We sell toys and gadgets under our own brand, online only, and want a foldable camera quadcopter for beginners. Parcels get dropped, and broken propellers and dead motors are our main returns.

1. Volume is 100,000 a year. Aim for US$17 ex works with battery; the handset is separate.
2. It weighs 100 g ready to fly, battery included, and runs on 3.7 V.
3. Folded, with propellers on, it fits a carton space of 240 x 180 x 60 mm. Open, it measures at most 450 mm over the blade tips on the diagonal.
4. It hovers for at least 15 minutes in still air. On a full battery it lifts at least 1.5 times its own weight.
5. It is flown from our existing 2.4 GHz handset. It sends 720p video to a phone at 10 frames a second or more. The view can be set anywhere from level to at least 80° down.
6. It holds position and height hands-off indoors, senses obstacles ahead, and has lights that show which end is the front.
7. The arms stay open at full power, yet a child can fold one with no more than 2.5 N at its end.
8. The customer removes the battery without tools and cannot insert it wrongly. It charges outside the aircraft from our stock micro-USB lead within 2.5 hours, and refuses to charge below 0 °C or above 50 °C.
9. A jammed propeller stops all motors within half a second.
10. It survives a 1 m fall onto a wooden floor. A customer can change a propeller with one small screwdriver, and our returns bench can change a motor without soldering.
11. The maker is an injection moulder with hand assembly. Its mould tools open in a straight line, without slides. Its test bench feeds each circuit board from one supply only.

**Design reasoning**

**What 100 g and 15 minutes ask for**

Mass and flight time pull against each other. My piece weights add up to about 114 g, so I size the lift for that: 0.114 x 9.81 / 4 = 0.28 N per rotor in hover.

Ideal hover power falls as the propeller grows. With 140 mm propellers it is 0.28^1.5 / √(2 x 1.2 x 0.0154) = 0.77 W each. The alternative, 70 mm propellers straight on the motor shafts, saves the gears but doubles that power. I expect 3 A in hover with the large propellers, so 80 % of a 1.2 Ah cell lasts 1.2 x 0.8 / 3 = 0.32 h, or 19 minutes. The small ones would give about 10. Large geared propellers win.

The rotors stand 185 mm apart across and 170 mm along. That is 251 mm on the diagonal, and 391 mm over the tips.

**Turning a large propeller with a cheap motor**

Brushless motors would last longer, but each needs a three-phase controller. The price aim settles it: four coreless brushed motors, 7 x 20 mm, with one MOSFET each.

A 9-tooth brass pinion drives a 70-tooth acetal wheel of module 0.3, a ratio of 7.8. Hover at 3,350 rpm means 26,000 rpm at the motor, which runs 55,000 unloaded. The motor's 0.55 mN m becomes 0.55 x 7.8 x 0.88 = 3.8 mN m at the rotor, and the rotor's peak is 7.7.

The motor socket and the lower bush sit in one plate of glass-filled nylon, so the tool sets the 11.85 mm centre distance. The rotor shaft is 1.5 mm stainless 420 in two sintered bronze bushes. A level 10 N knock on a blade's tip, 18 mm above the upper bush, bends it to 10 x 18 / 0.33 = 545 MPa, where soft wire would stay bent, so I choose a steel that can be hardened. The model names no hardness yet: annealed 420 yields near 345 MPa, so hardening must be specified.

**Arms that fold past each other**

All arms swing flat about upright posts, the front pair back through 115° and the rear pair forward through 130°. Folded, neighbouring rotor axes are only 34 mm apart. The rear arms therefore stand 5 mm higher, and the blades are turned to lie side by side. The rear arms fold first.

Friction alone could hold an open arm. A squeezed O-ring gives about 30 mN m against a rotor reaction of 7.7. But friction has no home position, and 30 / 44.5 = 0.7 N at the rotor would shift the arm. So a dog on the arm's eye also clicks past an acetal leaf spring that adds about 45 mN m. The leaf is lifted 0.7 mm at the crest and is unloaded at rest, so it does not creep. Folding then takes (45 + 30) / 44.5 = 1.7 N.

The O-ring also takes up the hinge's play. The eye has 0.15 mm over a 7.4 mm bearing length, which would let the rotor rock by 0.9 mm.

**A body that weighs little**

The body is two polypropylene shells, 0.7 mm below and 0.75 mm above, with the arms' ears moulded on. ABS is stiffer, but in a shell this size it needs about 0.9 mm to fill. That is nearly half as heavy again for the same area (0.9 x 1.05 against 0.72 x 0.90). Ribs stiffen the waist where a hand grips it. The fascia and the camera's case are ABS at 1.05 mm, because lamps, sensor and camera are glued to them.

**Seeing ahead and below**

The nose camera tilts by hand on two trunnions with O-ring friction. A servo would let the pilot tilt it in flight, but it costs money and grams, and the brief asks only that the view can be set. The fascia stops the camera level and the belly edge stops it at 90° down. A fixed camera in the belly watches the ground for position hold. A barometer gives height, and an infrared sensor behind the fascia looks for obstacles.

**A battery that goes in one way**

The pack holds a 28 x 50 x 8 mm pouch of 22 g and slides in from the tail. A ledge along one upper edge keeps it from entering upside down. Two 0.8 mm brass blades enter sprung bronze forks behind narrow slots. A tongue in the pack's floor catches 0.95 mm deep in the belly.

One board could hold both protection and charging, but it would need two supplies on test. The charger is therefore a small module soldered on the protection board. It charges at 0.67 A and stops outside 5 to 45 °C.

**Boards and leads**

The flight board carries the controller, motion and pressure sensors, receiver and motor switches; the Wi-Fi board below it carries video. Both are 0.6 mm thick to save mass. A shunt per motor reads current: 1.9 A at full power, over 4 A when blocked. At part power a blocked motor draws less: hover takes about 26 / 55 + 1 / 4 = 0.72 of full drive, which gives 0.72 x 4 = 2.9 A. The firmware must therefore lower its limit with the drive, from 3 A at full power to 0.72 x 3 = 2.2 A in hover, where a free motor draws 1 A. The model doesn't do so yet: it stops all four motors when one stays over a fixed 3 A for 0.3 s.

Motor leads run down a duct in the pod cover, along the arm and past the hinge on the inside of the fold, where they slacken as the arm closes. They are then wedged beside a post, so a tug does not reach the plug.

**Made in straight-pull tools**

At 100,000 a year every solid plastic piece we make is injection moulded, and each is shaped to leave its tool without slides. Camera trunnions lie on a parting line, and the fascia is drawn along the body so that its holes come free. Only arms and propellers need two hands. Carriers, pod covers and arm covers are common to all corners, and the detent spring turns over to serve the other hand. Bushes are pressed and sintered, and contacts are stamped.

**Building and mending it**

Each arm is built complete with its drive. Cameras, fascia, deck and boards go into the lower shell, then the arms drop on their posts and plug in. The top shell closes everything with eight screws from below. Propellers and battery come last.

A propeller is held by one screw. A motor change takes twelve screws (propeller, top shell, arm cover and pod cover) and a plug. The motor lifts out upward while the rotor shaft stays in.

**Check against the brief**

1. Cost: not costed; parts and labour must be priced against US$17 before release. Brushed motors, hand tilt, slide-free tools and shared corner pieces serve it.
2. Mass: missed, at about 114 g by estimate. Taking 14 g out of the cell would leave roughly 8 minutes of hover, so I keep the flight time. Before release 14 g must come out elsewhere, or the buyer must agree to 114 g. The model does not have this saving yet and still shows the 114 g design. Supply of 3.7 V: met.
3. Folded size: met, about 214 x 162 x 53 mm with the blades parked, against 240 x 180 x 60. Open: met, 391 mm of 450.
4. Hover, 19 minutes by estimate: to be tested. Lift, (4,850 / 3,350)² = 2.1 times the weight at best: to be tested.
5. Handset link, and video (720p at 15 frames a second from the camera): to be tested. Tilt: met, 0 to 90° where 80° is asked, though the camera passes only 0.9 mm above the floor.
6. Position hold, height hold and obstacle sensing: to be tested. Front lights: met, two headlamps.
7. Arms: 1.7 N to fold, and a detent six times the rotor's reaction. To be tested, since the detent varies with friction.
8. Battery: tool-free and keyed, met. Charging, 1.2 / 0.67 = 1.8 h plus the final taper: to be tested. Temperature limits: met by the 5 and 45 °C settings.
9. Jam stop: missed in hover, where a blocked motor's 2.9 A stays under the fixed 3 A. The limit must follow the drive; the stop, set at 0.3 s, is then to be tested.
10. Fall of 1 m, about 1.1 J, and drops in the parcel: to be tested. Propeller and motor changes: met.
11. Tools and test bench: met, with no slides and one supply per board (cell, latched cell or 5 V).

Weak spots still open: brushed motors wear out, so their life in hover must be measured and put to the buyer; the thin shells are hard to fill, so the moulder must work out flow and gates before cutting tools; and the camera stands 1.35 mm ahead of its surround in a nose-first crash, so the surround must come forward past it.

design.py (build123d, millimetres) builds the pieces and their assembly, and ends with product, the parts list, where each made piece names the folder of its shop programs. Its other words: bodies: what moves as one, the first standing still; joins: how the copies of a body hold; joints: a tree, each at 0 in the pose drawn; after: joints that move first; holds_by: the pair that keeps a setting, or hand, or load; flexible: thin and springy; stops: copies that meet at the end of a range; couples: gears, screws, belts and cables; followers: pushed along until they touch; cables: drawn only; order: each copy with the way it comes from, and how far; show: about six seconds of the product at work; comes_out: pulls right out; limbs: a latch, tab or flap that bends as part of its piece; yearly: how many are made in a year; spec: the ratings, loads, sizes and flows of such a product; drives: what moves each axis; balances: it walks, flies, swims or balances; tolerances: datums, sizes and fits that matter, by piece. Part 1 of 3:

FILE: design.py
"""Folding camera quadcopter with four geared brushed motors. The nose points to -y; the aircraft's left is +x."""

import math
from bisect import bisect
from functools import cache

from build123d import *


WALL, SMALL_WALL = 0.8, 1.05  # upper ears, arms, covers and lid, and the small mouldings
PP_WALL, ROOF_WALL = 0.7, 0.75  # belly, pods and battery tray, and the top shell
DRAFT = math.tan(math.radians(0.6))
SMALL_SCREW, LARGE_SCREW = 1.4, 1.7  # thread-forming screws
PILOT = 0.8  # of the screw's diameter
SMALL_BOSS, PP_BOSS, LEAD_IN = 3, 2.8, 0.35

# The sizes below count from the belly, which stands on four feet.
FOOT, FOOT_D = 3, 4
FEET = [(26.5, 31), (25.5, -68.8)]
BODY = Pos(0, 0, FOOT)

# Axes. The arms are listed front left, front right, rear left, rear right.
ROTOR_X, ROTOR_Y = 92.5, 85
REAR_RISE = 5  # the rear arms stand higher, so that folded blades lie over each other
FRONT_SWEEP, REAR_SWEEP = -33, 34
FRONT_FOLD, REAR_FOLD = 115, 130
ARM = 44.5  # from hinge to rotor
CORNERS = ["front left", "front right", "rear left", "rear right"]
HANDS = [1, -1, -1, 1]  # 1: the arm folds anticlockwise and its rotor turns clockwise
FOLDS = [FRONT_FOLD, FRONT_FOLD, REAR_FOLD, REAR_FOLD]
BLADE_ANGLES = [77, -75, -88, 87]
PODS = [Pos(side * ROTOR_X, y, z) * Rot(0, 0, 90 - side * (90 - sweep))
        for y, z, sweep in ((-ROTOR_Y, 0, FRONT_SWEEP), (ROTOR_Y, REAR_RISE, REAR_SWEEP)) for side in (1, -1)]
HINGES = [pod * Pos(-ARM, 0, 0) for pod in PODS]

# Body. Outlines in plan are corners (x, y, radius) of the left half, from tail to nose.
TAIL_Y, NOSE_Y, WAIST = 72, -81.5, 24.5
NOSE_CORNER, CHEEK_CORNER = (16, NOSE_Y, 2), (31.5, -69.5, 2)
HIPS = [(17, TAIL_Y, 10), (27, 64.5, 10), (30.5, 54, 12), (30.5, 29, 3), (WAIST, 21, 3)]
SHOULDER_Y = -9
TOP_PLAN = [*HIPS, (WAIST, SHOULDER_Y, 2), (36.5, -22, 12), (37, -48, 60), CHEEK_CORNER, NOSE_CORNER]
BELLY_PLAN = [*HIPS, (WAIST, -33, 5), (34, -58, 5), CHEEK_CORNER, NOSE_CORNER]
FACET = math.atan2(CHEEK_CORNER[1] - NOSE_Y, CHEEK_CORNER[0] - NOSE_CORNER[0])  # the nose's slanted faces
FASCIA_X = 30.5  # where the fascia meets the sides
FASCIA_Y = NOSE_Y + (FASCIA_X - NOSE_CORNER[0]) * math.tan(FACET)
FRONT_SEAM = 11
REAR_SEAM = FRONT_SEAM + REAR_RISE
ARCH_Z = 20.5  # the shoulders overhang the waist from here up
BELLY_EDGE = 1.3
BROW = 1.6  # grey rim over the fascia
SPINE = [(76, 15, 31.6), (65, 16.4, 34.5), (55, 17.5, 35.8), (40, 18.5, 36.5), (20, 19.5, 37), (0, 20.2, 37.3), (-15, 20.5, 37.1),
         (-30, 20.5, 36.4), (-44, 20.5, 35), (-58, 20.5, 32.5), (-71, 20.5, 28.8), (-85, 20.5, 23.5)]  # y, half width, height
CROWN, BEVEL = 0.8, 0.7  # the roof's camber, and the slope of its side facets
FENDER = [(-7, 23, 30), (-12, 23.5, 35), (-18, 24, 37.4), (-26, 24.5, 38), (-35, 24.7, 37.3), (-45, 24.7, 35.7),
          (-55, 24.5, 33.6), (-65, 24.5, 30.9), (-75, 24.5, 27.6), (-85, 24.5, 23.8)]  # y, and x and z of the crest
FENDER_SECTION = [(-12, -4.5), (-6, -1.2), (0, 0), (5, -1.2), (9.5, -4.4), (13, -9.5), (16, -17)]  # from the crest
GROOVE, GROOVE_DEPTH, RELIEF = 0.7, 0.25, 0.55
SCOOP = [(26.3, -42, 1.9), (20.8, -52, 15), (18, -75, 0.9), (29.6, -66.3, 1.4)]
SCOOP_PEAK, SCOOP_SLOPE = (24.6, -55, 35.3), 14
RING_AT, RING_D = (12.3, 55.3), 9.6
PANEL_Y, PANEL_X = 39.7, 7
GRILLE_SLOTS, GRILLE_PITCH, GRILLE_SLOT, GRILLE_FAN = 6, 2.3, (1.3, 8.5), 3
STRIP_Y, STRIP_RIBS, STRIP_PITCH = -63.5, 12, 2.35
STRIP_PANEL, STRIP_PANEL_H = [(14.6, STRIP_Y + 2.2, 1), (15.9, STRIP_Y - 6, 1)], 0.12  # the low pad that carries the ribs and runs on ahead of them
MARKS, TAIL_MARK = [(21.3, 23), (21.6, 16.5)], (8.6, 65)

# Ears, about the hinge; heights from the underside of the pod.
EAR_HALF, EAR_END, EAR_ROOT = 9.8, 5.2, -45
EAR_LOW, EAR_TOP, EAR_BEVEL = 4, 21.3, 2.2
EAR_PLAN = [(EAR_ROOT, -EAR_HALF), (1.2, -EAR_HALF, 3), (EAR_END, -5.6, 3), (EAR_END, 5.6, 3), (1.2, EAR_HALF, 3), (EAR_ROOT, EAR_HALF)]
POST_D, POST_WELL, POST_TOP, POST_SEAT, PIN_D = 5.3, 3.6, 14.2, 13.2, 3.6  # hollow post below, pin above
INNER_POST, INNER_POST_D, INNER_PIN_D = (-17, -3.5), 4.6, 3  # the ear's second screw
LEAD_GRIP, EYE_PLAY = 1.4, 0.15  # a peg beside that post holds the two motor leads
DISC_D, DISC_H = 8, 0.8  # thrust washer under the arm
HINGE_RING, SQUEEZE = (3.5, 2), 0.8  # bore and cord of the O-ring that damps the hinge, and what is left of a cord when fitted
EYE_D = 7.2  # the arm's tube round the post
DOG_ANGLE, DOG_INNER, DOG_LOW, DOG_TOP = 110, 4.5, 14.5, 19.5  # stops the open arm, together with the end of the window
DOG_CAM = [(6.8, 0), (7.9, 10), (7.9, 14), (6.7, 32)]  # radius and angle: a ramp that lifts the detent, a crest, and the flank that it holds, too shallow to lock it
DETENT_Z, DETENT_H, DETENT_PEG = 17.3, 3.2, (-10.5, INNER_POST[1])  # leaf spring under the ear's roof
DETENT_ROOT = [(-27, -5.9, 2.9), (-8.1, -5.9, 2.4), (-8.1, -1.1, 2.4), (-11.5, -1.1, 1), (-14.3, -3, 1), (-15.8, -1.1, 1.2)]  # round its two holes, and the notch under the leaf
DETENT_NOSE, DETENT_NOSE_R, DETENT_TIP = 8.1, 0.9, (0.5, 1.5)  # the nose's distance from the hinge and its radius, and the leaf's face and back behind it
DETENT_BEVEL = EAR_HALF - EAR_BEVEL - 1.4  # from here outward the tip is bevelled on both faces, so that it lifts clear of the ear's bevel
LEAF = Pos(-15.5, -1) * Rot(0, 0, 36)  # what the leaf bends about, and the way it points

# Arm and pod, about the rotor; the arm runs to -x.
ARM_HALF, ARM_TOP, ARM_LOW, COVER_LOW = 5.25, 17, 9, 5.5
ARM_PARTING = ARM_TOP - 0.5
POD_R, POD_END, POD_TAPER, POD_H = 15.4, -21, 17, 21.5
POD_FOOT = 0.65  # the drum narrows by this toward its foot
POD_PLAN = [(x, s * (POD_R + x * math.sin(math.radians(POD_TAPER))) / math.cos(math.radians(POD_TAPER)), r)
            for x, s, r in ((POD_END, -1, 2), (POD_R, -1, POD_R), (POD_R, 1, POD_R), (POD_END, 1, 2))]
GUARD_ANGLE, GUARD_REACH, POD_SKID = 12, 17.8, 2  # rib and lip that a blade guard clips on; the rib ends in a skid
NOTCH_ANGLE, NOTCH_W, NOTCH_Z = 98, 2.6, 17.8
DUCT_HALF, DUCT_FLARE = 2.8, 1.6
BLEND = 1.6  # where the arm meets the pod
LUG_X, LUG_LOW, LUG_HALF = -24.2, 0.5, 4
ARM_RIBS = [(-20.8, -3.6), (-28.6, 4.6), (-38, -4.6)]  # a zigzag that keeps the channel from twisting
LEAD_Y, LEAD_SLOT = 2.5, 1.4  # the motor leads leave the pod under the arm
FLOOR_SPOKES, FLOOR_WINDOW = 6, (3, 12.8)
SCREW_WELL = 2.95  # takes a small screw's head
LID_TOP, LID_BEAD, CONE_R, CONE_TOP = 21, 0.7, 13, 22
NECK_R, NECK_TOP = 4.7, 24
TOWER_D, TOWER_TOP = 9.4, 30.4

# Motor carrier
CARRIER_SEAT, CARRIER_T, CARRIER_WALL = 5.7, 0.9, 0.8
CARRIER_SCREWS, OUTER_SCREW = [(-14.5, 8.2), (-14.5, -8.2)], (12.6, 0)  # two from below, which hold the pod's cover too, and one from above
SOCKET_BORE, SOCKET_TOP, MOTOR_PRESS, WEB_TOP = 7.3, 13, 0.06, 15

# Rotor drive
MODULE, PINION_TEETH, GEAR_TEETH, SHIFT, BACKLASH = 0.3, 9, 70, 0.4, 0.09
RATIO = GEAR_TEETH / PINION_TEETH
MOTOR_X = -MODULE * (PINION_TEETH + GEAR_TEETH) / 2
MOTOR_D, MOTOR_L, MOTOR_Z, MOTOR_SHAFT = 7, 20, CARRIER_SEAT + CARRIER_T, 1
PINION_Z, PINION_H = 2.3, 3
GEAR_Z, GEAR_H, GEAR_HUB_Z, GEAR_SPOKES = 2.9, 1.8, 2.2, 5
SHAFT_D, SHAFT_L, SHAFT_HEAD = 1.5, 30, (2.4, 0.6)
SHAFT_SLIP, GEAR_KNURL, TIP_KNURL = 0.02, (1.62, 1.9), (1.4, 4.5)  # diameter over the crests, and length; the tip's knurl passes the bushes freely
BUSH_D, BUSH_H, BUSH_BORE = 4, 1.6, 1.55
BUSH_ZS = (CARRIER_SEAT - 0.1, NECK_TOP + 0.1 - BUSH_H)
END_PLAY, PRESS, LIGHT_PRESS = 0.25, 0.08, 0.04
BITE = 0.1  # of the tip's knurl in the sleeve, on the diameter
SLEEVE_Z, SLEEVE_TOP, SLEEVE_D, SLEEVE_FLATS = NECK_TOP + 0.12, 39, 3.8, 3
SLEEVE_FLOOR = GEAR_HUB_Z + SHAFT_L  # the sleeve is pressed home on the shaft's end, which sets the end play

# Propeller. Blade rows: radius, then y and z of the leading edge and of the trailing edge, from the top of the hub.
HUB_TOP, HUB_LOW, HUB_D, HUB_WEB = 45, 24.6, 6.7, 1.2
HUB_CORE, HUB_RIB = 5, 1.8
HUB_FLANGE, HUB_FLANGE_H, HUB_CROWN = (12.5, 9.6), 2.4, (8.6, 0.6)
BLADE = [(2.5, 2.4, -0.7, -2.6, -1.7), (7, 4.2, -0.5, -5.2, -3.3), (12, 5.9, -0.3, -8.8, -8.2), (18, 7.8, -0.2, -12.8, -11.9), (23, 8.8, -0.2, -14.2, -12.8),
         (30, 8.8, -0.3, -13.2, -11.5), (45, 7.1, -0.9, -10.3, -8), (58, 5.7, -1.5, -7.9, -5.5), (66, 4.8, -1.9, -6.3, -4.2), (69, 3.6, -2.1, -4.8, -3.6), (70, 2, -2.3, -3, -3.2)]
CAMBER = 0.1

# Nose
CAMERA_AT = (0, -75.5, 7.2)  # the tilt axis
CAMERA_W, CAMERA_H, CAMERA_FRONT, CAMERA_BACK = 19, 11, 8, -2
CAMERA_PLAN = [(x * CAMERA_W / 2, y * CAMERA_H / 2, 2.2) for x, y in ((-1, -1), (1, -1), (1, 1), (-1, 1))]
CAMERA_SCREW_X, TRUNNION_D, TILT_RING = 6.2, 3, (3, 1)
CHEEK_X, CHEEK_T = CAMERA_W / 2 + SQUEEZE * TILT_RING[1], 1.2
CHEEK_TOP = CAMERA_AT[2] + TRUNNION_D / 2 + 0.05
MODULE_W, MODULE_H, LENS_D = 8, 5, 5  # camera modules
FASCIA_SET = 0.15  # it stands back from the shells
FASCIA_BACK = FASCIA_SET + SMALL_WALL
FASCIA_SCREW, FASCIA_TAB_Z = (17.5, -72.5), 5.5
LAMP_X, LAMP_Z, LAMP_D, LAMP_BACK = 25.5, 17.4, 7.2, 6
LAMP_Y = NOSE_Y + (LAMP_X - NOSE_CORNER[0]) * math.tan(FACET)
LAMP_RECESS, LAMP_RECESS_AT = (10.6, 8.8, 0.12), (-1.1, 0.4)  # on the slanted face, and its middle from the lamp's
SENSOR_Z, SENSOR_D = 19.8, 3.6
BUTTON_Y, BUTTON_D, BUTTON_TOP = -43.7, 11, 35.6
BUTTON_SEAT, BUTTON_PLAY, BUTTON_TRAVEL = 31.6, 0.4, 0.25  # the play keeps the shell from pressing the switch

# Battery and boards
RUNNER_TOP = 1
PACK_HALF, PACK_FRONT, PACK_TAIL, PACK_LOW, PACK_TOP = 15, -13.4, TAIL_Y + 6, RUNNER_TOP + 0.05, 11.2  # it stands out at the tail, to be gripped
PACK_NOSE, PACK_TAPER = 3.5, 1.2  # its nose narrows, and its floor rises, to find the bay
PACK_FLOOR, PACK_RIM = PACK_LOW + PP_WALL, PACK_TOP - WALL
KEY_W, KEY_LOW = 1.2, 9.6  # a ledge along one upper edge lets it in one way up only
CELL, CELL_Y = (28, 50, 8), 31.5
LATCH_ROOT, LATCH_TIP, LATCH_HALF, LATCH_T = 58, PACK_TAIL - 1.9, 10, 1
BARB_Y, BARB_HALF, BARB_H, BARB_PLAY, THUMB_H = 68, 6, 1, 0.3, 2.8
BAY_HALF, BAY_TOP = PACK_HALF + 0.2, PACK_TOP + 0.25
DECK_POSTS = [(side * (BAY_HALF + KEY_W + 1.7), y) for y in (-5, 56) for side in (1, -1)]
DECK_SCREWS, DECK_PEGS = DECK_POSTS[::3], DECK_POSTS[1:3]
DECK_RAIL = (12, 2.4)  # from the middle, and height
WAIST_RIBS = (DECK_POSTS[0][1], 10)
SEAM_RIBS = [(30.5, 32, 0), (22, 68.25, 53)]  # on the hips' outline, with the direction of its normal
BOARD_T, BOARD_HOLE, BOARD_CORNER = 0.6, 1.6, 1
FLIGHT_AT, FLIGHT_SIZE = (0, -32, 16), (32, 42)
FLIGHT_HOLES = [(x, y) for x in (-13, 13) for y in (-17, 17)]
PLUG_PITCH, SOCKET_SIZE, PLUG_TOP, SOCKET_PINS = 1.25, (3, 3.2, 4.2), 5.7, -0.45  # Molex PicoBlade 53047 and 51021
MOTOR_SOCKETS = [(side * 13.4, end * 11.6, -90 * end) for end in (-1, 1) for side in (1, -1)]  # x, y and turn
NOSE_SOCKET, LINK_SOCKET, WIFI_SOCKET = (0, -18.4, 0), (13.4, 0, 90), (8.4, -6.2, 90)
AERIAL_PAD, BAROMETER_AT = (-14.3, 0), (0, 11.5)
CONTACT_X, CONTACT_Y, CONTACT_T, CONTACT_PIN, CONTACT_HOLE, CONTACT_PITCH = 5, -15.5, 0.8, 1.2, 1.6, 3
CONTACT_PADS = [(x, CONTACT_Y - FLIGHT_AT[1] - k * CONTACT_PITCH) for x in (CONTACT_X, -CONTACT_X) for k in (0, 1)]  # two for plus, two for minus
BLADE_STEM, BLADE_H, BLADE_REACH, CONTACT_SLOT = 2.2, 2.4, 4.6, 1.1
WIFI_AT, WIFI_SIZE = (0, -46.5, 5), (22, 32)
WIFI_HOLES = [(-8.5, -8), (8.5, 9)]
WIFI_AERIAL_PAD, RIBBON_Y = (-9.4, 9), 13
PROTECTION_AT, PROTECTION_SIZE, PROTECTION_X = (0, -1.5, 6), (22, 13.5), 3  # its origin lies between the forks, and its middle at that x
CHARGER_AT, CHARGER_SIZE, CHARGER_X = (*PROTECTION_AT[:2], PROTECTION_AT[2] + BOARD_T), (13, 13.5), -7.5  # a module soldered on it, so that each board is tested on one supply
CHARGER_LANDS, CHARGER_LAND = [(-6.4, -5), (-2.6, -1.6), (-2.6, 5)], (1.8, 2)  # plus, and two for minus
PROTECTION_PEGS = [(side * CONTACT_X, 4.7) for side in (1, -1)]  # they pass through the forks' heels too
CELL_PADS = [(11.8, -0.6), (10.6, 4.4), (-2.8, 2.4)]  # plus and minus, and the thermistor's on the charger
USB_Y, USB_W = 0, 8.4  # opening for a micro-USB B socket
FORK_T, FORK_W, FORK_L, FORK_HEEL, FORK_EYE = 0.4, 4.2, 17.2, 5, 1.8
FORK_TINE, FORK_SQUEEZE = (1.4, 0.6), 0.22  # a tine's width at root and tip, and how far the blade spreads it
FORK_Y, FORK_Z = PROTECTION_AT[1] + PROTECTION_PEGS[0][1] + FORK_EYE, PROTECTION_AT[2] - FORK_T
BELLY_CAMERA_Y, BELLY_CAMERA_Z, BELLY_CAMERA_PLAY, HOOK_HALF = -23.5, 1, 0.1, 1.5
VENT_W, VENT_PITCH = 2, 3.2
VENTS = [(VENT_PITCH, -46.5, 2, 29), (19, -58.3, 5, 14), (16.5, -32, 4, 26), (23, 44, 3, 18)]  # x, y, count and length
SHOULDER_VENTS = [(28.2, -24.5, 2, 12), (33, -28, 1, 12)]
BAY_WINDOW, BAY_WINDOW_Y = (26, 30), 24  # the pack's closed floor shuts them
SWITCH_W, SWITCH_H, PLUNGER_D, PLUNGER_TOP = 4.5, 3, 2, 7
SWITCH_Z = FLIGHT_AT[2] + BOARD_T
FOAM_PLAN, FOAM_H = [(3 * x, 3 * y, 0.5) for x, y in ((-1, -1), (1, -1), (1, 1), (-1, 1))], 3


def outline(corners, z, inset=0.0):
    """A closed wire at height z round corners (x, y) or (x, y, radius), drawn in by inset."""
    points = [Vector(c[0], c[1]) for c in corners]
    ring = list(zip(points[-1:] + points[:-1], points, points[1:] + points[:1]))
    hand = math.copysign(1, sum(b.cross(c).Z for _, b, c in ring))
    bends, edges = [], []
    for (a, b, c), corner in zip(ring, corners):
        come, go = (b - a).normalized(), (c - b).normalized()
        turn = math.atan2(come.cross(go).Z, come.dot(go))
        left = Vector(-come.Y - go.Y, come.X + go.X).normalized()
        tip = b + left * (hand * inset / math.cos(turn / 2)) + Vector(0, 0, z)
        radius = max(corner[2] - inset * hand * math.copysign(1, turn), 0.2) if len(corner) > 2 else 0
        run = radius * math.tan(abs(turn) / 2)
        bends.append((tip - come * run, tip + left * math.copysign(radius / math.cos(turn / 2) - radius, turn), tip + go * run))
    for (start, middle, end), following in zip(bends, bends[1:] + bends[:1]):
        if (start - end).length > 1e-6:
            edges.append(Edge.make_three_point_arc(start, middle, end))
        if (end - following[0]).length > 1e-6:
            edges.append(Edge.make_line(end, following[0]))
    return Wire(edges)


def stack(corners, *levels):
    """A solid through an outline at levels (z, inset): drafted walls and bevels."""
    return Solid.make_loft([outline(corners, z, inset) for z, inset in levels], ruled=True)


def both(half):
    return [*half, *((-c[0], *c[1:]) for c in reversed(half))]


def handed(corners, hand):
    return [(c[0], hand * c[1], *c[2:]) for c in corners]


def block(x0, x1, y0, y1, z0, z1):
    return Solid.make_box(abs(x1 - x0), abs(y1 - y0), abs(z1 - z0), Plane((min(x0, x1), min(y0, y1), min(z0, z1))))


def rib(x0, x1, y0, y1, root, tip, draft=DRAFT):
    """A drafted block along z; the sizes hold at its tip."""
    return stack([(x0, y0), (x1, y0), (x1, y1), (x0, y1)], (root, -draft * abs(tip - root)), (tip, 0))


def peg(at, root, tip, d, draft=DRAFT):
    """A drafted boss or core pin along z; d holds at its tip."""
    return Solid.make_cone(d / 2 + draft * abs(tip - root), d / 2, abs(tip - root), Plane((*at, root), z_dir=(0, 0, tip - root)))


def pin(at, z0, z1, d):
    return Solid.make_cylinder(d / 2, abs(z1 - z0), Plane((*at, min(z0, z1))))


def bore(at, mouth, floor, d, lead=LEAD_IN):
    """A hole with its lead-in."""
    return pin(at, mouth, floor, d).fuse(Solid.make_cone(d / 2 + lead, d / 2, lead, Plane((*at, mouth), z_dir=(0, 0, floor - mouth))))


def pilot(at, mouth, floor, screw):
    """A thread-forming screw's hole."""
    return bore(at, mouth, floor, PILOT * screw, 0.2)


def spigot(at, root, tip, d, draft=DRAFT):
    """A boss that finds its hole by a chamfered tip."""
    shoulder = tip - math.copysign(2 * LEAD_IN, tip - root)
    shank = peg(at, root, shoulder, d, draft) if draft else pin(at, root, shoulder, d)
    return shank.fuse(peg(at, shoulder, tip, d - 2 * LEAD_IN, 0.5))


def web(start, end, root, tips, thick):
    """A drafted rib on z = root, from start to end in plan; its free edge runs from one height of tips to the other."""
    run = Vector(*end) - Vector(*start)
    wall = rib(0, run.length, -thick / 2, thick / 2, root, tips[0])
    if tips[0] != tips[1]:
        wall -= Pos(0, 0, tips[0] - 0.1) * Rot(0, math.degrees(math.atan2(tips[0] - tips[1], run.length)), 0) * block(-50, 50, -5, 5, 0, 50)
    return Pos(*start) * Rot(0, 0, math.degrees(math.atan2(run.Y, run.X))) * wall


def polar(radius, angle):
    return Vector(radius, 0).rotate(Axis.Z, angle)


def shifted(origin, points):
    return [(origin[0] + x, origin[1] + y) for x, y in points]


def slope(rows, k):
    before, after = rows[max(k - 1, 0)], rows[min(k + 1, len(rows) - 1)]
    return (after[2] - before[2]) / (after[0] - before[0])


@cache
def spine(inset):
    """The cambered roof and its side facets, from tail to nose."""
    sections = []
    for k, (y, half, top) in enumerate(SPINE):
        top, half = top - inset * math.hypot(1, slope(SPINE, k)), half - inset * 0.3
        edge, low = top - CROWN, top - CROWN - BEVEL * (42 - half)
        sides = Wire.make_polygon([(half, y, edge), (42, y, low), (42, y, -5), (-42, y, -5), (-42, y, low), (-half, y, edge)], close=False)
        sections.append(Wire([Edge.make_three_point_arc((-half, y, edge), (0, y, top), (half, y, edge)), *sides.edges()]))
    return Solid.make_loft(sections)


@cache
def roof(inset):
    """The spine with both fenders: all that lies under the top surface, less inset."""
    sections = []
    for k, (y, crest, top) in enumerate(FENDER):
        points = []
        for i, (dx, dz) in enumerate(FENDER_SECTION):
            before, after = FENDER_SECTION[max(i - 1, 0)], FENDER_SECTION[min(i + 1, len(FENDER_SECTION) - 1)]
            normal = Vector(before[1] - after[1], 0, after[0] - before[0]).normalized()
            points.append(Vector(crest + dx, y, top + dz) - normal * inset * math.hypot(1, slope(FENDER, k) * normal.Z))
        under = Wire.make_polygon([points[-1], (39, y, 5), (12, y, 5), points[0]], close=False)
        sections.append(Wire([Edge.make_spline(points, parameters=list(range(len(points)))), *under.edges()]))
    fender = Solid.make_loft(sections)
    return spine(inset).fuse(fender, fender.mirror(Plane.YZ))


def scoops(inset):
    """The two faceted humps on the fenders."""
    x, y, z = SCOOP_PEAK
    foot = [(c[0] - x, c[1] - y) for c in SCOOP]
    hump = Solid.make_loft([outline(foot, -3.6, -2.6), outline([(0.07 * u, 0.07 * v) for u, v in foot], 0)], ruled=True)
    hump = (Pos(x, y, z - 1.15 * inset) * Rot(SCOOP_SLOPE, 0, 0) * hump) & stack(SCOOP, (20, GROOVE / 2 + inset), (40, GROOVE / 2 + inset))
    return [hump, hump.mirror(Plane.YZ)]


def top_ear(inset):
    return stack(EAR_PLAN, (FRONT_SEAM - 1 - inset, inset), (EAR_TOP - EAR_BEVEL - 0.42 * inset, inset + 0.12), (EAR_TOP - inset, EAR_BEVEL + 0.12 + 0.42 * inset))


@cache
def top_form(inset):
    """The top shell as a solid, less inset. It runs on below the seams."""
    hull = roof(inset) & stack(both(TOP_PLAN), (FRONT_SEAM - 2 - inset, inset - 0.05), (42, inset + 0.35))
    if not inset:
        hull -= arches(EAR_HALF - 0.4)
    return hull.fuse(*scoops(inset), *(hinge * top_ear(inset * WALL / ROOF_WALL) for hinge in HINGES))


def arches(ear_side):
    """The room under the shoulders, from the waist to the front ears."""
    arch = (HINGES[0] * block(EAR_ROOT, 30, ear_side, 70, 0, ARCH_Z)) & block(WAIST - 3, 45, -60, SHOULDER_Y - 4, 0, 30)
    return [arch, arch.mirror(Plane.YZ)]


def ear_windows(z0, z1, play):
    """What each arm sweeps between its two stops."""
    windows = []
    for hinge, hand, fold in zip(HINGES, HANDS, FOLDS):
        half, c, s = ARM_HALF + play, math.cos(math.radians(fold)), math.sin(math.radians(fold))
        corners = [(0, -half), (9, -half), (9, 14), (-half * s + 22 * c, half * c + 22 * s), (-half * s, half * c)]
        windows.append(hinge * stack(handed(corners, hand), (z0, -DRAFT * abs(z1 - z0)), (z1, 0)))
    return windows


def nose_room(low, inset=0.0):
    """What the fascia takes of the nose. Its ends are square to the slanted faces, and have the shells' draft."""
    inner, outer = ((FASCIA_X - depth * math.sin(FACET), FASCIA_Y + depth * math.cos(FACET)) for depth in (2.5, -2))
    return stack(both([inner, outer, (outer[0], NOSE_Y - 3)]), *((z, inset + DRAFT * abs(z - FRONT_SEAM)) for z in (low, FRONT_SEAM, 45)))


def under_top(brow=BROW):
    """All that lies below the top shell's rim. Over the battery the rim is bevelled, to lead it in."""
    mouth = Pos(0, TAIL_Y - LEAD_IN, BAY_TOP) * Rot(45, 0, 0) * block(-30, 30, -5, 90, -90, 0)
    rear = block(-110, 110, -20, 110, -20, REAR_SEAM) - (block(-BAY_HALF + 0.1, BAY_HALF + KEY_W - 0.1, TAIL_Y - 6, 120, BAY_TOP, 30) - mouth)
    nose = roof(brow) & nose_room(0)
    return [block(-110, 110, -120, -20, -20, FRONT_SEAM).fuse(rear), nose, *ear_windows(2, ARM_TOP + 0.4, 0.02)]


def inner_posts():
    """Each ear has a screw on its hinge, and one at these places further in."""
    return [hinge * Pos(INNER_POST[0], hand * INNER_POST[1]) for hinge, hand in zip(HINGES, HANDS)]


def roof_lines():
    """The panel lines of the roof, as upright cutters."""
    with BuildSketch(Plane.XY.offset(20)) as lines:
        with Locations(RING_AT):
            Circle(RING_D / 2)
            Circle(RING_D / 2 - GROOVE, mode=Mode.SUBTRACT)
        with Locations((PANEL_X + 2, PANEL_Y)):
            Rectangle(10, GROOVE, align=(Align.MIN, Align.CENTER))
        with Locations((PANEL_X - 0.4, PANEL_Y + GRILLE_SLOT[1] + 2)):
            Rectangle(GROOVE, 20, align=(Align.CENTER, Align.MIN))
        with Locations(Pos(PANEL_X + 2.3, PANEL_Y) * Rot(0, 0, 4.6 * GRILLE_FAN)):
            Rectangle(GROOVE, GRILLE_SLOT[1] + 2.7, align=(Align.CENTER, Align.MIN))
        with Locations(*MARKS):
            RectangleRounded(3.4, 2.2, 0.5)
        with Locations(TAIL_MARK):
            RectangleRounded(1.4, 4.5, 0.5)
        add(Face(outline(SCOOP, 0), [outline(SCOOP, 0, GROOVE)]))
        mirror(about=Plane.YZ)
    return [Solid.extrude(face, (0, 0, 25)) for face in lines.sketch.faces()]


def roof_reliefs():
    """The ribs of the nose strip and the two round bosses on the tail, as upright blanks."""
    with BuildSketch(Plane.XY.offset(20)) as reliefs:
        with Locations((0, STRIP_Y)), GridLocations(STRIP_PITCH, 1, STRIP_RIBS, 1):
            RectangleRounded(1.4, 3.4, 0.5)
        with Locations(*both([RING_AT])):
            Circle(RING_D / 2 - GROOVE - 0.5)
    return [Solid.extrude(face, (0, 0, 25)) for face in reliefs.sketch.faces()]


@cache
def make_top_shell():
    cutters, blanks = Compound(roof_lines()), Compound(roof_reliefs())
    with BuildPart() as shell:
        add(top_form(0))
        add(stack(both(STRIP_PANEL), (20, 0), (40, 0)) & spine(-STRIP_PANEL_H))
        add(blanks & spine(-RELIEF))
        add(top_form(ROOF_WALL), mode=Mode.SUBTRACT)
        # The open arm stops against a filled corner of the ear, and its dog against a block under the ear's roof
        for hinge, hand in zip(HINGES, HANDS):
            corner = rib(2.2, 9, -hand * 5, -hand * 12, EAR_TOP, 5)
            stop = Rot(0, 0, hand * DOG_ANGLE) * rib(DOG_INNER + 0.2, 12, -hand * 0.04, -hand * 3, EAR_TOP, ARM_TOP)
            add([hinge * (top_ear(WALL / 2) & fill) for fill in (corner, stop)])
        add(under_top(), mode=Mode.SUBTRACT)
        add(cutters - roof(GROOVE_DEPTH), mode=Mode.SUBTRACT)
        with BuildSketch(Plane.XY.offset(30)):
            steps = [k - (GRILLE_SLOTS - 1) / 2 for k in range(GRILLE_SLOTS)]
            with Locations(*(Pos(k * GRILLE_PITCH, PANEL_Y + GRILLE_SLOT[1] / 2 + 0.4) * Rot(0, 0, k * GRILLE_FAN) for k in steps)):
                Rectangle(*GRILLE_SLOT)
        extrude(amount=10, mode=Mode.SUBTRACT)
        # Two ribs back the fascia's upper edge
        add([spine(ROOF_WALL / 2) & rib(side * 9, side * (9 + PP_WALL), NOSE_Y + FASCIA_BACK + 0.15, NOSE_Y + 7, 32, SENSOR_Z + 1.5) for side in (1, -1)])
        # Collar that guides the button
        add(pin((0, BUTTON_Y), BUTTON_SEAT + BUTTON_PLAY, 40, BUTTON_D + 2 * ROOF_WALL + 0.3) & spine(ROOF_WALL / 2))
        add(bore((0, BUTTON_Y), BUTTON_SEAT + BUTTON_PLAY, 40, BUTTON_D + 0.3), mode=Mode.SUBTRACT)
        # Hinge pins with the O-rings' seats; the inner screws' bosses and a peg carry the detent springs
        ceiling = EAR_TOP - WALL + 0.2
        add([hinge * spigot((0, 0), ceiling, POST_SEAT, PIN_D) for hinge in HINGES])
        add([hinge * pin((0, 0), ARM_TOP + SQUEEZE * HINGE_RING[1], ceiling, EYE_D - 0.4) for hinge in HINGES])
        add([place * spigot((0, 0), DETENT_Z, POST_SEAT, INNER_PIN_D - 0.1).fuse(pin((0, 0), DETENT_Z, ceiling, INNER_PIN_D)) for place in inner_posts()])
        add([hinge * spigot(handed([DETENT_PEG], hand)[0], ceiling, DETENT_Z, INNER_PIN_D, 0) for hinge, hand in zip(HINGES, HANDS)])
        add([hinge * peg(handed([DETENT_PEG], hand)[0], DETENT_Z, ceiling - 0.4, INNER_PIN_D - 2 * WALL) for hinge, hand in zip(HINGES, HANDS)], mode=Mode.SUBTRACT)
        add([hinge * pilot((0, 0), POST_SEAT, ceiling - 0.4, LARGE_SCREW) for hinge in HINGES], mode=Mode.SUBTRACT)
        add([place * peg((0, 0), POST_SEAT, ceiling - 0.4, PILOT * SMALL_SCREW - 0.1).fuse(pilot((0, 0), POST_SEAT, POST_SEAT + 0.3, SMALL_SCREW)) for place in inner_posts()], mode=Mode.SUBTRACT)
    return shell.part


@cache
def lower_form(inset):
    """The lower shell as a solid, less inset. It runs on above the seams."""
    top = ARCH_Z + 3 + inset
    hull = stack(both(BELLY_PLAN), (inset, BELLY_EDGE + 0.2 + 0.42 * inset), (BELLY_EDGE + 0.42 * inset, inset + 0.2), (top, inset - 0.1))
    ear = stack(EAR_PLAN, (EAR_LOW + inset, 1.1 + 0.42 * inset), (EAR_LOW + 1 + 0.42 * inset, inset + 0.1), (top, inset - 0.12))
    feet = [peg(at, 1, inset - FOOT, FOOT_D - 2 * inset, 0.15) for at in both(FEET)]
    return hull.fuse(*feet, *(hinge * ear for hinge in HINGES))


def shoulder_room(z0, z1):
    return stack(both(TOP_PLAN), (z0, ROOF_WALL + 0.25), (z1, ROOF_WALL + 0.25)) & block(-40, 40, -40, SHOULDER_Y - 3, z0, z1)


def over_lower():
    """All that lies above the lower shell's rim."""
    front = block(-110, 110, -120, -20, FRONT_SEAM, 50).fuse(block(-110, 110, -20, 110, REAR_SEAM, 50)) - shoulder_room(5, ARCH_Z + PP_WALL)
    mouth = rib(-BAY_HALF, BAY_HALF, TAIL_Y - 8, 110, 50, PP_WALL).fuse(rib(0, BAY_HALF + KEY_W, TAIL_Y - 8, 110, 50, KEY_LOW - 0.25))
    return [front, nose_room(BELLY_EDGE), mouth, *ear_windows(30, EAR_LOW + PP_WALL, 0.3)]


def lower_posts():
    """Screw bosses on the floor: place and height.."""
    return [*((at, FLIGHT_AT[2]) for at in shifted(FLIGHT_AT, FLIGHT_HOLES)), *((at, WIFI_AT[2]) for at in shifted(WIFI_AT, WIFI_HOLES)),
            *((at, BAY_TOP) for at in DECK_SCREWS), *((at, FASCIA_TAB_Z) for at in both([FASCIA_SCREW]))]


def post_bores(more=0.0):
    """The wells for the ears' screws, or that much further into the posts' walls."""
    wells = [(hinge, POST_WELL) for hinge in HINGES] + [(place, SCREW_WELL) for place in inner_posts()]
    return [place * peg((0, 0), EAR_LOW - 1, POST_SEAT - 1 + more, d + 2 * more) for place, d in wells]


def hook_windows():
    """The openings under the two hooks that hold the belly camera."""
    side_wall, top = MODULE_W / 2 + BELLY_CAMERA_PLAY, BELLY_CAMERA_Z + MODULE_H + BELLY_CAMERA_PLAY
    return [Pos(0, BELLY_CAMERA_Y) * rib(side * 1.5, side * side_wall, -HOOK_HALF - 0.1, HOOK_HALF + 0.1, -1, top) for side in (1, -1)]


@cache
def make_lower_shell():
    floor = PP_WALL - 0.2
    with BuildPart() as shell:
        add(lower_form(0))
        add(shoulder_room(ARCH_Z, ARCH_Z + PP_WALL))  # closes the shoulders from below, but for slots that let the boards' warm air out
        with BuildSketch(Plane.XY.offset(ARCH_Z)):
            for x, y, count, length in both(SHOULDER_VENTS):
                with Locations((x, y)), GridLocations(VENT_PITCH, 1, count, 1):
                    SlotOverall(length, VENT_W, rotation=90)
        extrude(amount=PP_WALL, mode=Mode.SUBTRACT)
        add(lower_form(PP_WALL), mode=Mode.SUBTRACT)
        add(over_lower(), mode=Mode.SUBTRACT)
        # Hollow posts of the ears, of which the inner ones keep the detent springs up, and the pegs that relieve the motor leads
        add([hinge * peg((0, 0), EAR_LOW + floor, POST_TOP, POST_D - 0.1) for hinge in HINGES])
        add([place * peg((0, 0), EAR_LOW + floor, DETENT_Z - 0.1, INNER_POST_D) for place in inner_posts()])
        add([hinge * peg((INNER_POST[0], hand * (INNER_POST[1] + INNER_POST_D / 2 + LEAD_GRIP + 0.95)), EAR_LOW + floor, FRONT_SEAM, 1.6) for hinge, hand in zip(HINGES, HANDS)])
        add(post_bores(), mode=Mode.SUBTRACT)
        for places, top, d, screw in ((HINGES, POST_TOP, PIN_D, LARGE_SCREW), (inner_posts(), DETENT_Z - 0.1, INNER_PIN_D, SMALL_SCREW)):
            add([place * bore((0, 0), top, POST_SEAT, d + 0.2, 0.3).fuse(pin((0, 0), POST_SEAT - 2, POST_SEAT, screw + 0.2)) for place in places], mode=Mode.SUBTRACT)
        # Battery rails and runners, the sill that the latch catches, bosses and pegs
        add([block(side * (PACK_HALF - 1.3), side * (BAY_HALF + 0.3), PACK_FRONT + 3.2, TAIL_Y - 6.2, floor, RUNNER_TOP) for side in (1, -1)])
        add(block(2.5 - PACK_HALF, PACK_HALF - 2.5, BARB_Y - 1, TAIL_Y - 1.1, floor, RUNNER_TOP))
        add([rib(side * BAY_HALF, side * (BAY_HALF + PP_WALL), PACK_FRONT + 3, TAIL_Y - 6, floor, 2.2) for side in (1, -1)])
        add([peg(at, floor, top, PP_BOSS, 1.3 * DRAFT) for at, top in lower_posts()])
        add([pilot(at, top, top - 4, SMALL_SCREW) for at, top in lower_posts()], mode=Mode.SUBTRACT)
        add([peg(at, floor, BAY_TOP, 2.2, 1.3 * DRAFT) for at in DECK_PEGS])
        add([pin(at, BAY_TOP, BAY_TOP + 1.2, 1.4) for at in DECK_PEGS])
        # Two forked posts locate the contact blades, back them against the pack's push, and stop the pack
        back, half = CONTACT_Y - BLADE_STEM / 2 - 0.15, CONTACT_T / 2 + 0.1
        for x in (CONTACT_X, -CONTACT_X):
            slot = stack([(x - half, back), (x + half, back), (x + half, 0), (x - half, 0)], (PP_WALL, 0), (PROTECTION_AT[2] - 0.3, -0.05), (PROTECTION_AT[2], -0.3))
            add(rib(x - half - PP_WALL, x + half + PP_WALL, back - PP_WALL, PACK_FRONT - 0.05, floor, PROTECTION_AT[2]) - slot)
        # Ribs stiffen the waist against a hand's grip, and their ends locate the top shell
        for side, y in ((side, y) for side in (1, -1) for y in WAIST_RIBS):
            wall = rib(side * (BAY_HALF + 0.4), side * WAIST, y - PP_WALL / 2, y + PP_WALL / 2, floor, REAR_SEAM + 1.5) & lower_form(PP_WALL / 2)
            slant = Pos(side * (WAIST - 2.4), y, REAR_SEAM + 1.5) * Rot(0, side * 20, 0) * block(0, -side * 20, -2, 2, -30, 5)
            add(wall - slant - block(side * (WAIST - ROOF_WALL - 0.15), side * (WAIST + 1), y - 2, y + 2, REAR_SEAM, 30))
        for place in (Pos(side * x, y) * Rot(0, 0, 90 - side * (90 - normal)) for side in (1, -1) for x, y, normal in SEAM_RIBS):
            wall = place * (rib(-1.9, 0, -PP_WALL / 2, PP_WALL / 2, floor, REAR_SEAM + 1.5) - block(-ROOF_WALL - 0.15, 1, -2, 2, REAR_SEAM, 30))
            add(wall & lower_form(PP_WALL / 2))
        # Cheeks for the camera's trunnions, tied to the fascia's bosses; the ribs ahead of these back the fascia
        x, y = FASCIA_SCREW
        for side in (1, -1):
            add(rib(side * (CHEEK_X + 0.5), side * (x - 1), y - PP_WALL / 2, y + PP_WALL / 2, floor, FASCIA_TAB_Z - 0.5))
            add(rib(side * (x - PP_WALL / 2), side * (x + PP_WALL / 2), NOSE_Y, y - 1, floor, FASCIA_TAB_Z - 0.5) & nose_form(SMALL_WALL + 0.1))
        add([rib(side * CHEEK_X, side * (CHEEK_X + CHEEK_T), CAMERA_AT[1] - 4, CAMERA_AT[1] + 4.5, floor, CHEEK_TOP) for side in (1, -1)])
        with BuildSketch(Plane.YZ):
            with Locations((CAMERA_AT[1], CAMERA_AT[2] + 3)):
                SlotCenterToCenter(6, TRUNNION_D + 0.2, rotation=90)
        extrude(amount=CHEEK_X + 3, both=True, mode=Mode.SUBTRACT)
        add(block(-CHEEK_X + 0.3, CHEEK_X - 0.3, NOSE_Y - 1, CAMERA_AT[1] + CAMERA_H / 2 + 0.02, -1, 5), mode=Mode.SUBTRACT)
        # The belly camera lies on two ledges, between two hooks
        half, top = MODULE_W / 2 + BELLY_CAMERA_PLAY, BELLY_CAMERA_Z + MODULE_H
        lead_in = Pos(half - 0.5, 0, top + 0.6) * Rot(0, 30, 0) * block(-2, 0, -3, 3, 0, 3)
        for turn in (0, 180):
            place = Pos(0, BELLY_CAMERA_Y) * Rot(0, 0, turn)
            add([place * rib(-2.5, 2.5, half, half + PP_WALL, floor, 3), place * block(-2.4, 2.4, half - 0.8, half + 0.3, floor, BELLY_CAMERA_Z)])
            add(place * (rib(half - 0.5, half + 0.75, -HOOK_HALF, HOOK_HALF, floor, top + 1.4) - lead_in))
        add(hook_windows(), mode=Mode.SUBTRACT)
        # Lens hole, latch window, and cooling openings under the battery and the boards
        with BuildSketch():
            with Locations((0, BELLY_CAMERA_Y)):
                Circle(LENS_D / 2 + 0.1)
            with Locations((0, BARB_Y + BARB_PLAY)):
                RectangleRounded(2 * BARB_HALF + 2, 8, 1, align=(Align.CENTER, Align.MAX))
            with Locations((0, BAY_WINDOW_Y)), GridLocations(1, BAY_WINDOW[1] + 4, 1, 2):
                RectangleRounded(*BAY_WINDOW, 4)
            for x, y, count, length in both(VENTS):
                with Locations((x, y)), GridLocations(VENT_PITCH, 1, count, 1):
                    SlotOverall(length, VENT_W, rotation=90)
        extrude(amount=RUNNER_TOP + 0.2, mode=Mode.SUBTRACT)
    return shell.part


def nose_form(inset, z0=0, z1=35):
    return stack(both(TOP_PLAN), (z0, inset + FASCIA_SET), (z1, inset + FASCIA_SET))


def along_y(x, y, z):
    """A plane at that point whose normal points to the tail; its y points down."""
    return Plane((x, y, z), x_dir=(1, 0, 0), z_dir=(0, 1, 0))


@cache
def make_fascia():
    inner = NOSE_Y + FASCIA_BACK
    window_top = CAMERA_AT[2] + CAMERA_H / 2 - 0.05
    with BuildPart() as fascia:
        add(nose_form(0) & nose_room(BELLY_EDGE, 0.05) & roof(BROW + 0.05))
        add(nose_form(SMALL_WALL), mode=Mode.SUBTRACT)
        # Fingers that close the camera's bearings, and forked tabs for two screws
        for side in (1, -1):
            x, y = side * FASCIA_SCREW[0], FASCIA_SCREW[1]
            finger = along_y(side * (CHEEK_X + CHEEK_T / 2), inner, CHEEK_TOP + 1.1) * rib(-CHEEK_T / 2, CHEEK_T / 2, -1, 1, -0.2, 8)
            tab = along_y(x, inner, FASCIA_TAB_Z + 0.55) * rib(-3, 3, -0.5, 0.5, -0.2, y + 2.2 - inner)
            slot = stack([(x - 0.75, y - 0.75, 0.75), (x + 0.75, y - 0.75, 0.75), (x + 0.75, y + 4), (x - 0.75, y + 4)], (0, 0), (10, 0))
            add([finger, (tab & nose_form(0.5)) - slot])
        # Raised surrounds of the camera and the obstacle sensor
        with BuildSketch(Plane.XZ.offset(-NOSE_Y - 0.3)):
            with Locations((0, BELLY_EDGE)):
                Rectangle(30, 13.5, align=(Align.CENTER, Align.MIN))
            with Locations((0, SENSOR_Z - 0.4)):
                RectangleRounded(5.6, 5.6, 1.6)
        extrude(amount=0.6)
        with BuildSketch(Plane.XZ.offset(-NOSE_Y)):
            with Locations((0, window_top + 1.5)):
                RectangleRounded(2 * CHEEK_X + 2, window_top + 1.3 - BELLY_EDGE, 2.6, align=(Align.CENTER, Align.MAX))
        extrude(amount=1)
        # Each headlight lies in a shallow socket
        wide, high, deep = LAMP_RECESS
        rim = shifted(LAMP_RECESS_AT, [(x * wide / 2, y * high / 2) for x, y in ((-1, -1), (1, -1), (1, 1), (-1, 1))])
        socket = Pos(LAMP_X, LAMP_Y, LAMP_Z) * Rot(0, 0, math.degrees(FACET)) * Rot(90, 0, 0) * stack([(*at, 4) for at in rim], (-FASCIA_SET - deep, 0), (0, -0.3))
        add([socket, socket.mirror(Plane.YZ)], mode=Mode.SUBTRACT)
        with BuildSketch(Plane.XZ.offset(-NOSE_Y - FASCIA_BACK - 0.05)):
            with Locations((0, window_top)):
                RectangleRounded(2 * CHEEK_X - 0.4, 20, 1.5, align=(Align.CENTER, Align.MAX))
            with Locations((0, SENSOR_Z)):
                Circle(SENSOR_D / 2 + 0.1)
        extrude(amount=3, mode=Mode.SUBTRACT)
        with BuildSketch(Plane.XZ.offset(-FASCIA_Y - 2)):
            with Locations(*both([(LAMP_X, LAMP_Z)])):
                Circle(LAMP_D / 2 + 0.1)
        extrude(amount=15, mode=Mode.SUBTRACT)
    return fascia.part


def behind_facet(near, far):
    """A slab behind the nose's slanted facet, in a lens's coordinates."""
    return Rot(0, -math.degrees(FACET), 0) * block(-30, 30, -30, 30, near, far)


@cache
def make_lens():
    """Its axis is z, toward the tail; the origin lies in the facet."""
    seat, bulge = FASCIA_BACK, 14
    with BuildPart() as lens:
        add(pin((0, 0), -6, 6, LAMP_D) & (Rot(0, -math.degrees(FACET), 0) * Pos(0, 0, bulge - 0.9) * Solid.make_sphere(bulge)) & behind_facet(-3, seat + 0.5))
        add(pin((0, 0), -6, 8, LAMP_D + 1.4) & behind_facet(seat, seat + SMALL_WALL))
        add(peg((0, 0), -1, LAMP_BACK, 5.3) & behind_facet(seat + 0.5, 20))
        add(pin((0, 0), LAMP_BACK - 2.8, LAMP_BACK, 3.2), mode=Mode.SUBTRACT)  # takes a 3 mm LED
        with Locations((0, 0, LAMP_BACK - 2.8)):
            Sphere(1.6, mode=Mode.SUBTRACT)
    return lens.part


@cache
def make_button():
    """The origin lies level with the belly, under the button."""
    r, wall, ceiling = BUTTON_D / 2, 0.9, BUTTON_TOP - 1.1
    with BuildPart() as button:
        with BuildSketch(Plane.XZ):
            Polygon((0, BUTTON_TOP + 0.2), (2.6, BUTTON_TOP + 0.2), (2.9, BUTTON_TOP - 0.1), (3.5, BUTTON_TOP - 0.1), (3.8, BUTTON_TOP + 0.1), (r - 0.5, BUTTON_TOP), (r - 0.04, BUTTON_TOP - 0.5),
                    (r, BUTTON_SEAT), (r + wall, BUTTON_SEAT), (r + wall, BUTTON_SEAT - wall), (r - wall, BUTTON_SEAT - wall), (r - wall - 0.04, ceiling), (0, ceiling), align=None)
        revolve(axis=Axis.Z)
        # The hollow stem is pressed on the switch's plunger, so the button stands in place when the top shell comes down
        seat = SWITCH_Z + PLUNGER_TOP
        add(peg((0, 0), ceiling, seat - 2.5, PLUNGER_D + 2 * SMALL_WALL + 0.1))
        add([bore((0, 0), seat - 2.5, seat, PLUNGER_D - LIGHT_PRESS, 0.2), peg((0, 0), seat, ceiling, PLUNGER_D - 0.6)], mode=Mode.SUBTRACT)
    return button.part


@cache
def make_camera_housing():
    """It looks along z and tilts about x."""
    inside = CAMERA_FRONT - SMALL_WALL
    with BuildPart() as housing:
        add(stack(CAMERA_PLAN, (CAMERA_BACK, 0), (0, 0), (CAMERA_FRONT - 0.7, 0.09), (CAMERA_FRONT, 0.8)))
        with Locations(Rot(0, 90, 0)):
            Cylinder(TRUNNION_D / 2, 2 * (CHEEK_X + CHEEK_T + 0.5))
        add(pin((0, 0), inside, CAMERA_FRONT + 0.35, LENS_D + 2.3))
        add(stack(CAMERA_PLAN, (CAMERA_BACK, SMALL_WALL), (inside - 0.3, SMALL_WALL + 0.1), (inside, SMALL_WALL + 0.4)), mode=Mode.SUBTRACT)
        add(pin((0, 0), 0, 10, LENS_D + 0.2), mode=Mode.SUBTRACT)
        for at in both([(CAMERA_SCREW_X, 0)]):
            add([peg(at, inside + 0.1, CAMERA_BACK, SMALL_BOSS), rib(at[0], math.copysign(CAMERA_W / 2 - 0.6, at[0]), -0.6, 0.6, inside, CAMERA_BACK)])
            add(pilot(at, CAMERA_BACK, inside - 1, SMALL_SCREW), mode=Mode.SUBTRACT)
    return housing.part

@cache
def make_camera_back():
    with BuildPart() as back:
        add(stack(CAMERA_PLAN, (CAMERA_BACK - SMALL_WALL, 0.05), (CAMERA_BACK, 0)))
        with BuildSketch(Plane.XY.offset(CAMERA_BACK)):
            with GridLocations(1, CAMERA_H - 3 * SMALL_WALL - 0.2, 1, 2):
                Rectangle(12, SMALL_WALL)
        extrude(amount=1)
        with BuildSketch(Plane.XY.offset(CAMERA_BACK)):
            with Locations((0, 0.8)):  # open at the edge, since the ribbon's end is wider than its neck
                RectangleRounded(7, CAMERA_H, 0.8, align=(Align.CENTER, Align.MAX))
            with Locations(*both([(CAMERA_SCREW_X, 0)])):
                Circle(BOARD_HOLE / 2)
        extrude(amount=SMALL_WALL, both=True, mode=Mode.SUBTRACT)
    return back.part


def pod_form(inset):
    """The room in the pod, for a wall of inset."""
    return stack(POD_PLAN, (inset, inset + POD_FOOT + 0.6), (inset + 0.6, inset + POD_FOOT), (ARM_PARTING - 2, inset + 0.09), (POD_H + 2, inset))


def duct_notch():
    return rib(POD_END - 0.25, POD_END + 2, -DUCT_HALF - 0.15, DUCT_HALF + 0.15, POD_H + 2, ARM_TOP)


def lead_slot():
    """The motor's plug goes down through the pod's floor, and its leads are then drawn up this slot."""
    return rib(POD_END - 0.1, POD_END + 2.4, LEAD_Y - LEAD_SLOT / 2, LEAD_Y + LEAD_SLOT / 2, -1, ARM_LOW)


def rim_notches():
    return [Rot(0, 0, side * NOTCH_ANGLE) * rib(POD_R - 2, POD_R + 1, -NOTCH_W / 2, NOTCH_W / 2, POD_H + 2, NOTCH_Z) for side in (1, -1)]


def arm_plan(past_pod):
    eye = -ARM - ARM_HALF
    return [(eye, -ARM_HALF, ARM_HALF), (POD_END + past_pod, -ARM_HALF), (POD_END + past_pod, ARM_HALF), (eye, ARM_HALF, ARM_HALF)]


def dog_form():
    """About the hinge. Its upper part stands over the arm, where it meets the ear's stop and the detent spring."""
    cam = [(*tuple(polar(*corner))[:2], 0.5) for corner in DOG_CAM]
    foot = stack([*cam, (0, 3.3), (1.5, -2.5)], (DOG_LOW, 0.03), (ARM_PARTING, 0), (ARM_TOP, 0))
    head = stack([(DOG_INNER, 0), *cam, (DOG_INNER, cam[-1][1] - 0.2)], (ARM_TOP, 0), (DOG_TOP - 0.3, 0), (DOG_TOP, 0.25))
    return Rot(0, 0, DOG_ANGLE) * foot.fuse(head)


@cache
def make_arm_a():
    """An arm with its pod. It folds toward +y."""
    ceiling, floor, sole = ARM_TOP - WALL, PP_WALL - 0.2, COVER_LOW + WALL
    blend = [(POD_END - BLEND - 0.6, ARM_HALF - 0.6), (POD_END + 0.5, ARM_HALF + BLEND + 0.5)]
    with BuildPart() as arm:
        add([stack(plan, (ARM_LOW, 0.08), (ARM_PARTING, 0), (ARM_TOP, 0.4)) for plan in (arm_plan(0.5), [*blend, *reversed(handed(blend, -1))])])
        add(stack(arm_plan(3), (ARM_LOW - 1, WALL + 0.07), (ceiling - 0.3, WALL + 0.16), (ceiling, WALL + 0.46)), mode=Mode.SUBTRACT)
        add([web(start, end, ceiling + 0.1, (ARM_LOW, ARM_LOW), PP_WALL) for start, end in zip(ARM_RIBS, ARM_RIBS[1:])])
        add(stack(POD_PLAN, (0, POD_FOOT + 0.9), (0.95, POD_FOOT), (ARM_PARTING, 0), (POD_H - 0.3, 0.05), (POD_H, 0.3)))
        add(Rot(0, 0, -GUARD_ANGLE) * stack([(POD_R - 2, -0.6), (GUARD_REACH - 0.4, -0.6), (GUARD_REACH - 0.4, 0.6), (POD_R - 2, 0.6)],
                                           (-POD_SKID, 0.3), (0.3 - POD_SKID, 0), (ARM_PARTING - 0.5, -0.17)))
        with BuildSketch(Plane.XY.offset(ARM_PARTING)):
            Circle(GUARD_REACH)
            Rectangle(30, 9, rotation=-GUARD_ANGLE, align=(Align.MIN, Align.CENTER), mode=Mode.INTERSECT)
        extrude(amount=-1)
        add([pod_form(PP_WALL), duct_notch(), *rim_notches()], mode=Mode.SUBTRACT)
        # The eye is a tube that carries the O-ring's thrust down to the cover. Both walls run into it at their full depth
        eye = Pos(-ARM, 0, 0)
        cheek = [(0.4, -3.2), (1.6, 0.3 - ARM_HALF), (6.5, 0.3 - ARM_HALF), (6.5, -4.1), (2.8, -2)]
        add(eye * rib(-7, 2.3, -7, 7, ARM_LOW - 1, ceiling), mode=Mode.SUBTRACT)
        add(eye * peg((0, 0), ceiling + 0.1, sole, EYE_D))
        add([eye * stack(handed(cheek, hand), (ARM_LOW, 0), (ceiling + 0.1, DRAFT * (ARM_LOW - ceiling))) for hand in (1, -1)])
        add(eye * dog_form())
        add([eye * peg((0, 0), COVER_LOW, POST_TOP + 0.3, POST_D - 0.1 + EYE_PLAY), eye * bore((0, 0), sole, sole + 0.5, POST_D, 0.45),
             eye * bore((0, 0), ARM_TOP, POST_TOP, PIN_D + 0.3, 0.2)], mode=Mode.SUBTRACT)
        # A boss for the arm's cover, and three posts for the carrier
        add(peg((LUG_X, 0), ceiling + 0.1, sole, PP_BOSS))
        add(pilot((LUG_X, 0), sole, ceiling - 2, SMALL_SCREW), mode=Mode.SUBTRACT)
        r = SCREW_WELL / 2 + PP_WALL + 0.02
        post = stack([(-r, -r, r), (5, -r), (5, r), (-r, r, r)], (floor, -DRAFT * CARRIER_SEAT), (CARRIER_SEAT, 0))
        for at, side in zip(CARRIER_SCREWS, (1, -1)):
            # A rib carries the arm's wall on to the pod's side
            add(pod_form(PP_WALL / 2) & web((POD_END, side * (ARM_HALF - 1.1)), (POD_END + 4.4, side * 11), floor, (ARM_TOP, ARM_TOP), PP_WALL))
            add(pod_form(PP_WALL / 2) & Pos(*at) * Rot(0, 0, side * (90 + POD_TAPER)) * post)
            add([peg(at, 0, CARRIER_SEAT - WALL, SCREW_WELL), pin(at, 0, CARRIER_SEAT, BOARD_HOLE)], mode=Mode.SUBTRACT)
        r = PP_BOSS / 2
        add(pod_form(PP_WALL / 2) & Pos(*OUTER_SCREW) * stack([(-r, -r, r), (5, -r), (5, r), (-r, r, r)], (floor, -DRAFT * CARRIER_SEAT), (CARRIER_SEAT, 0)))
        add(pilot(OUTER_SCREW, CARRIER_SEAT, CARRIER_SEAT - 4, SMALL_SCREW), mode=Mode.SUBTRACT)
        # Two ribs carry the outer edge of the pod's cover
        add([pod_form(PP_WALL / 2) & Rot(0, 0, a) * rib(POD_R - 1.6, POD_R, -0.35, 0.35, 0, LID_TOP - PP_WALL) for a in (45, -45)])
        # The floor is a spoked guard under the gear, through which the motor's cooling air leaves
        with BuildSketch():
            Circle(FLOOR_WINDOW[1])
            Circle(FLOOR_WINDOW[0], mode=Mode.SUBTRACT)
            with PolarLocations(0, FLOOR_SPOKES):
                Rectangle(POD_R, 1.2, align=(Align.MIN, Align.CENTER), mode=Mode.SUBTRACT)
            with Locations(OUTER_SCREW):
                Circle(PP_BOSS, mode=Mode.SUBTRACT)
            with Locations((POD_END + 4.4, 0)):
                RectangleRounded(5, 2 * LEAD_Y + LEAD_SLOT + 0.8, 0.5)
        extrude(amount=PP_WALL + 0.02, mode=Mode.SUBTRACT)
        add(lead_slot(), mode=Mode.SUBTRACT)
    return arm.part


@cache
def make_arm_b():
    with BuildPart() as arm:
        add(make_arm_a())
        mirror(about=Plane.XZ, mode=Mode.REPLACE)
    return arm.part


def cover_form(inset, past_pod):
    return stack(arm_plan(past_pod), (COVER_LOW + inset, 1.2 + 0.5 * inset), (COVER_LOW + 1.4 + 0.35 * inset, inset + 0.11), (ARM_LOW + inset, inset + 0.08))


def cover_blank():
    """It ends square at the pod."""
    return cover_form(0, 3) & rib(-2 * ARM, POD_END - 0.2, -9, 9, ARM_LOW + 1, 0)


def cover_eye():
    """The cover has no walls round the hinge, where the leads come out."""
    return rib(-2 * ARM, 4.5 - ARM, -9, 9, ARM_LOW + 1, COVER_LOW + WALL)


@cache
def make_arm_cover():
    floor = COVER_LOW + WALL
    with BuildPart() as cover:
        add(cover_blank())
        add([cover_form(WALL, 5), cover_eye()], mode=Mode.SUBTRACT)
        # The block at the pod takes the screw, and its end wall shuts the leads' slot
        lug = [(LUG_X - 2.4, -LUG_HALF, 1.5), (POD_END - 0.25, -LUG_HALF, 0.5), (POD_END - 0.25, LUG_HALF, 0.5), (LUG_X - 2.4, LUG_HALF, 1.5)]
        add(stack(lug, (LUG_LOW, 0.06), (COVER_LOW + 0.1, 0)))
        add(stack(lug, (0, PP_WALL), (COVER_LOW, PP_WALL + 0.06)), mode=Mode.SUBTRACT)
        add([pin((LUG_X, 0), 0, floor, BOARD_HOLE), bore((-ARM, 0), COVER_LOW, floor + 0.1, POST_D + 0.35, 0.3)], mode=Mode.SUBTRACT)
    return cover.part


def tower_form(inset):
    """The motor's tower and the duct for its leads, above the plate of the pod's cover."""
    top, low = TOWER_TOP - inset, ARM_TOP + 0.15
    ends = [(-DUCT_FLARE * (low - z) / (top - low), z) for z in (low - 1 if inset else low, top)]
    duct = [outline([(POD_END + x, -DUCT_HALF + x / 10, 1.2), (MOTOR_X, -DUCT_HALF + x / 10), (MOTOR_X, DUCT_HALF - x / 10), (POD_END + x, DUCT_HALF - x / 10, 1.2)], z, 1.03 * inset) for x, z in ends]
    return [peg((MOTOR_X, 0), low - 1 if inset else LID_TOP - 0.1, top, TOWER_D - 2 * inset), Solid.make_loft(duct, ruled=True)]


def tower_slots():
    return rib(MOTOR_X - 0.8, MOTOR_X + 0.8, -7, 7, TOWER_TOP + 1, TOWER_TOP - 6)
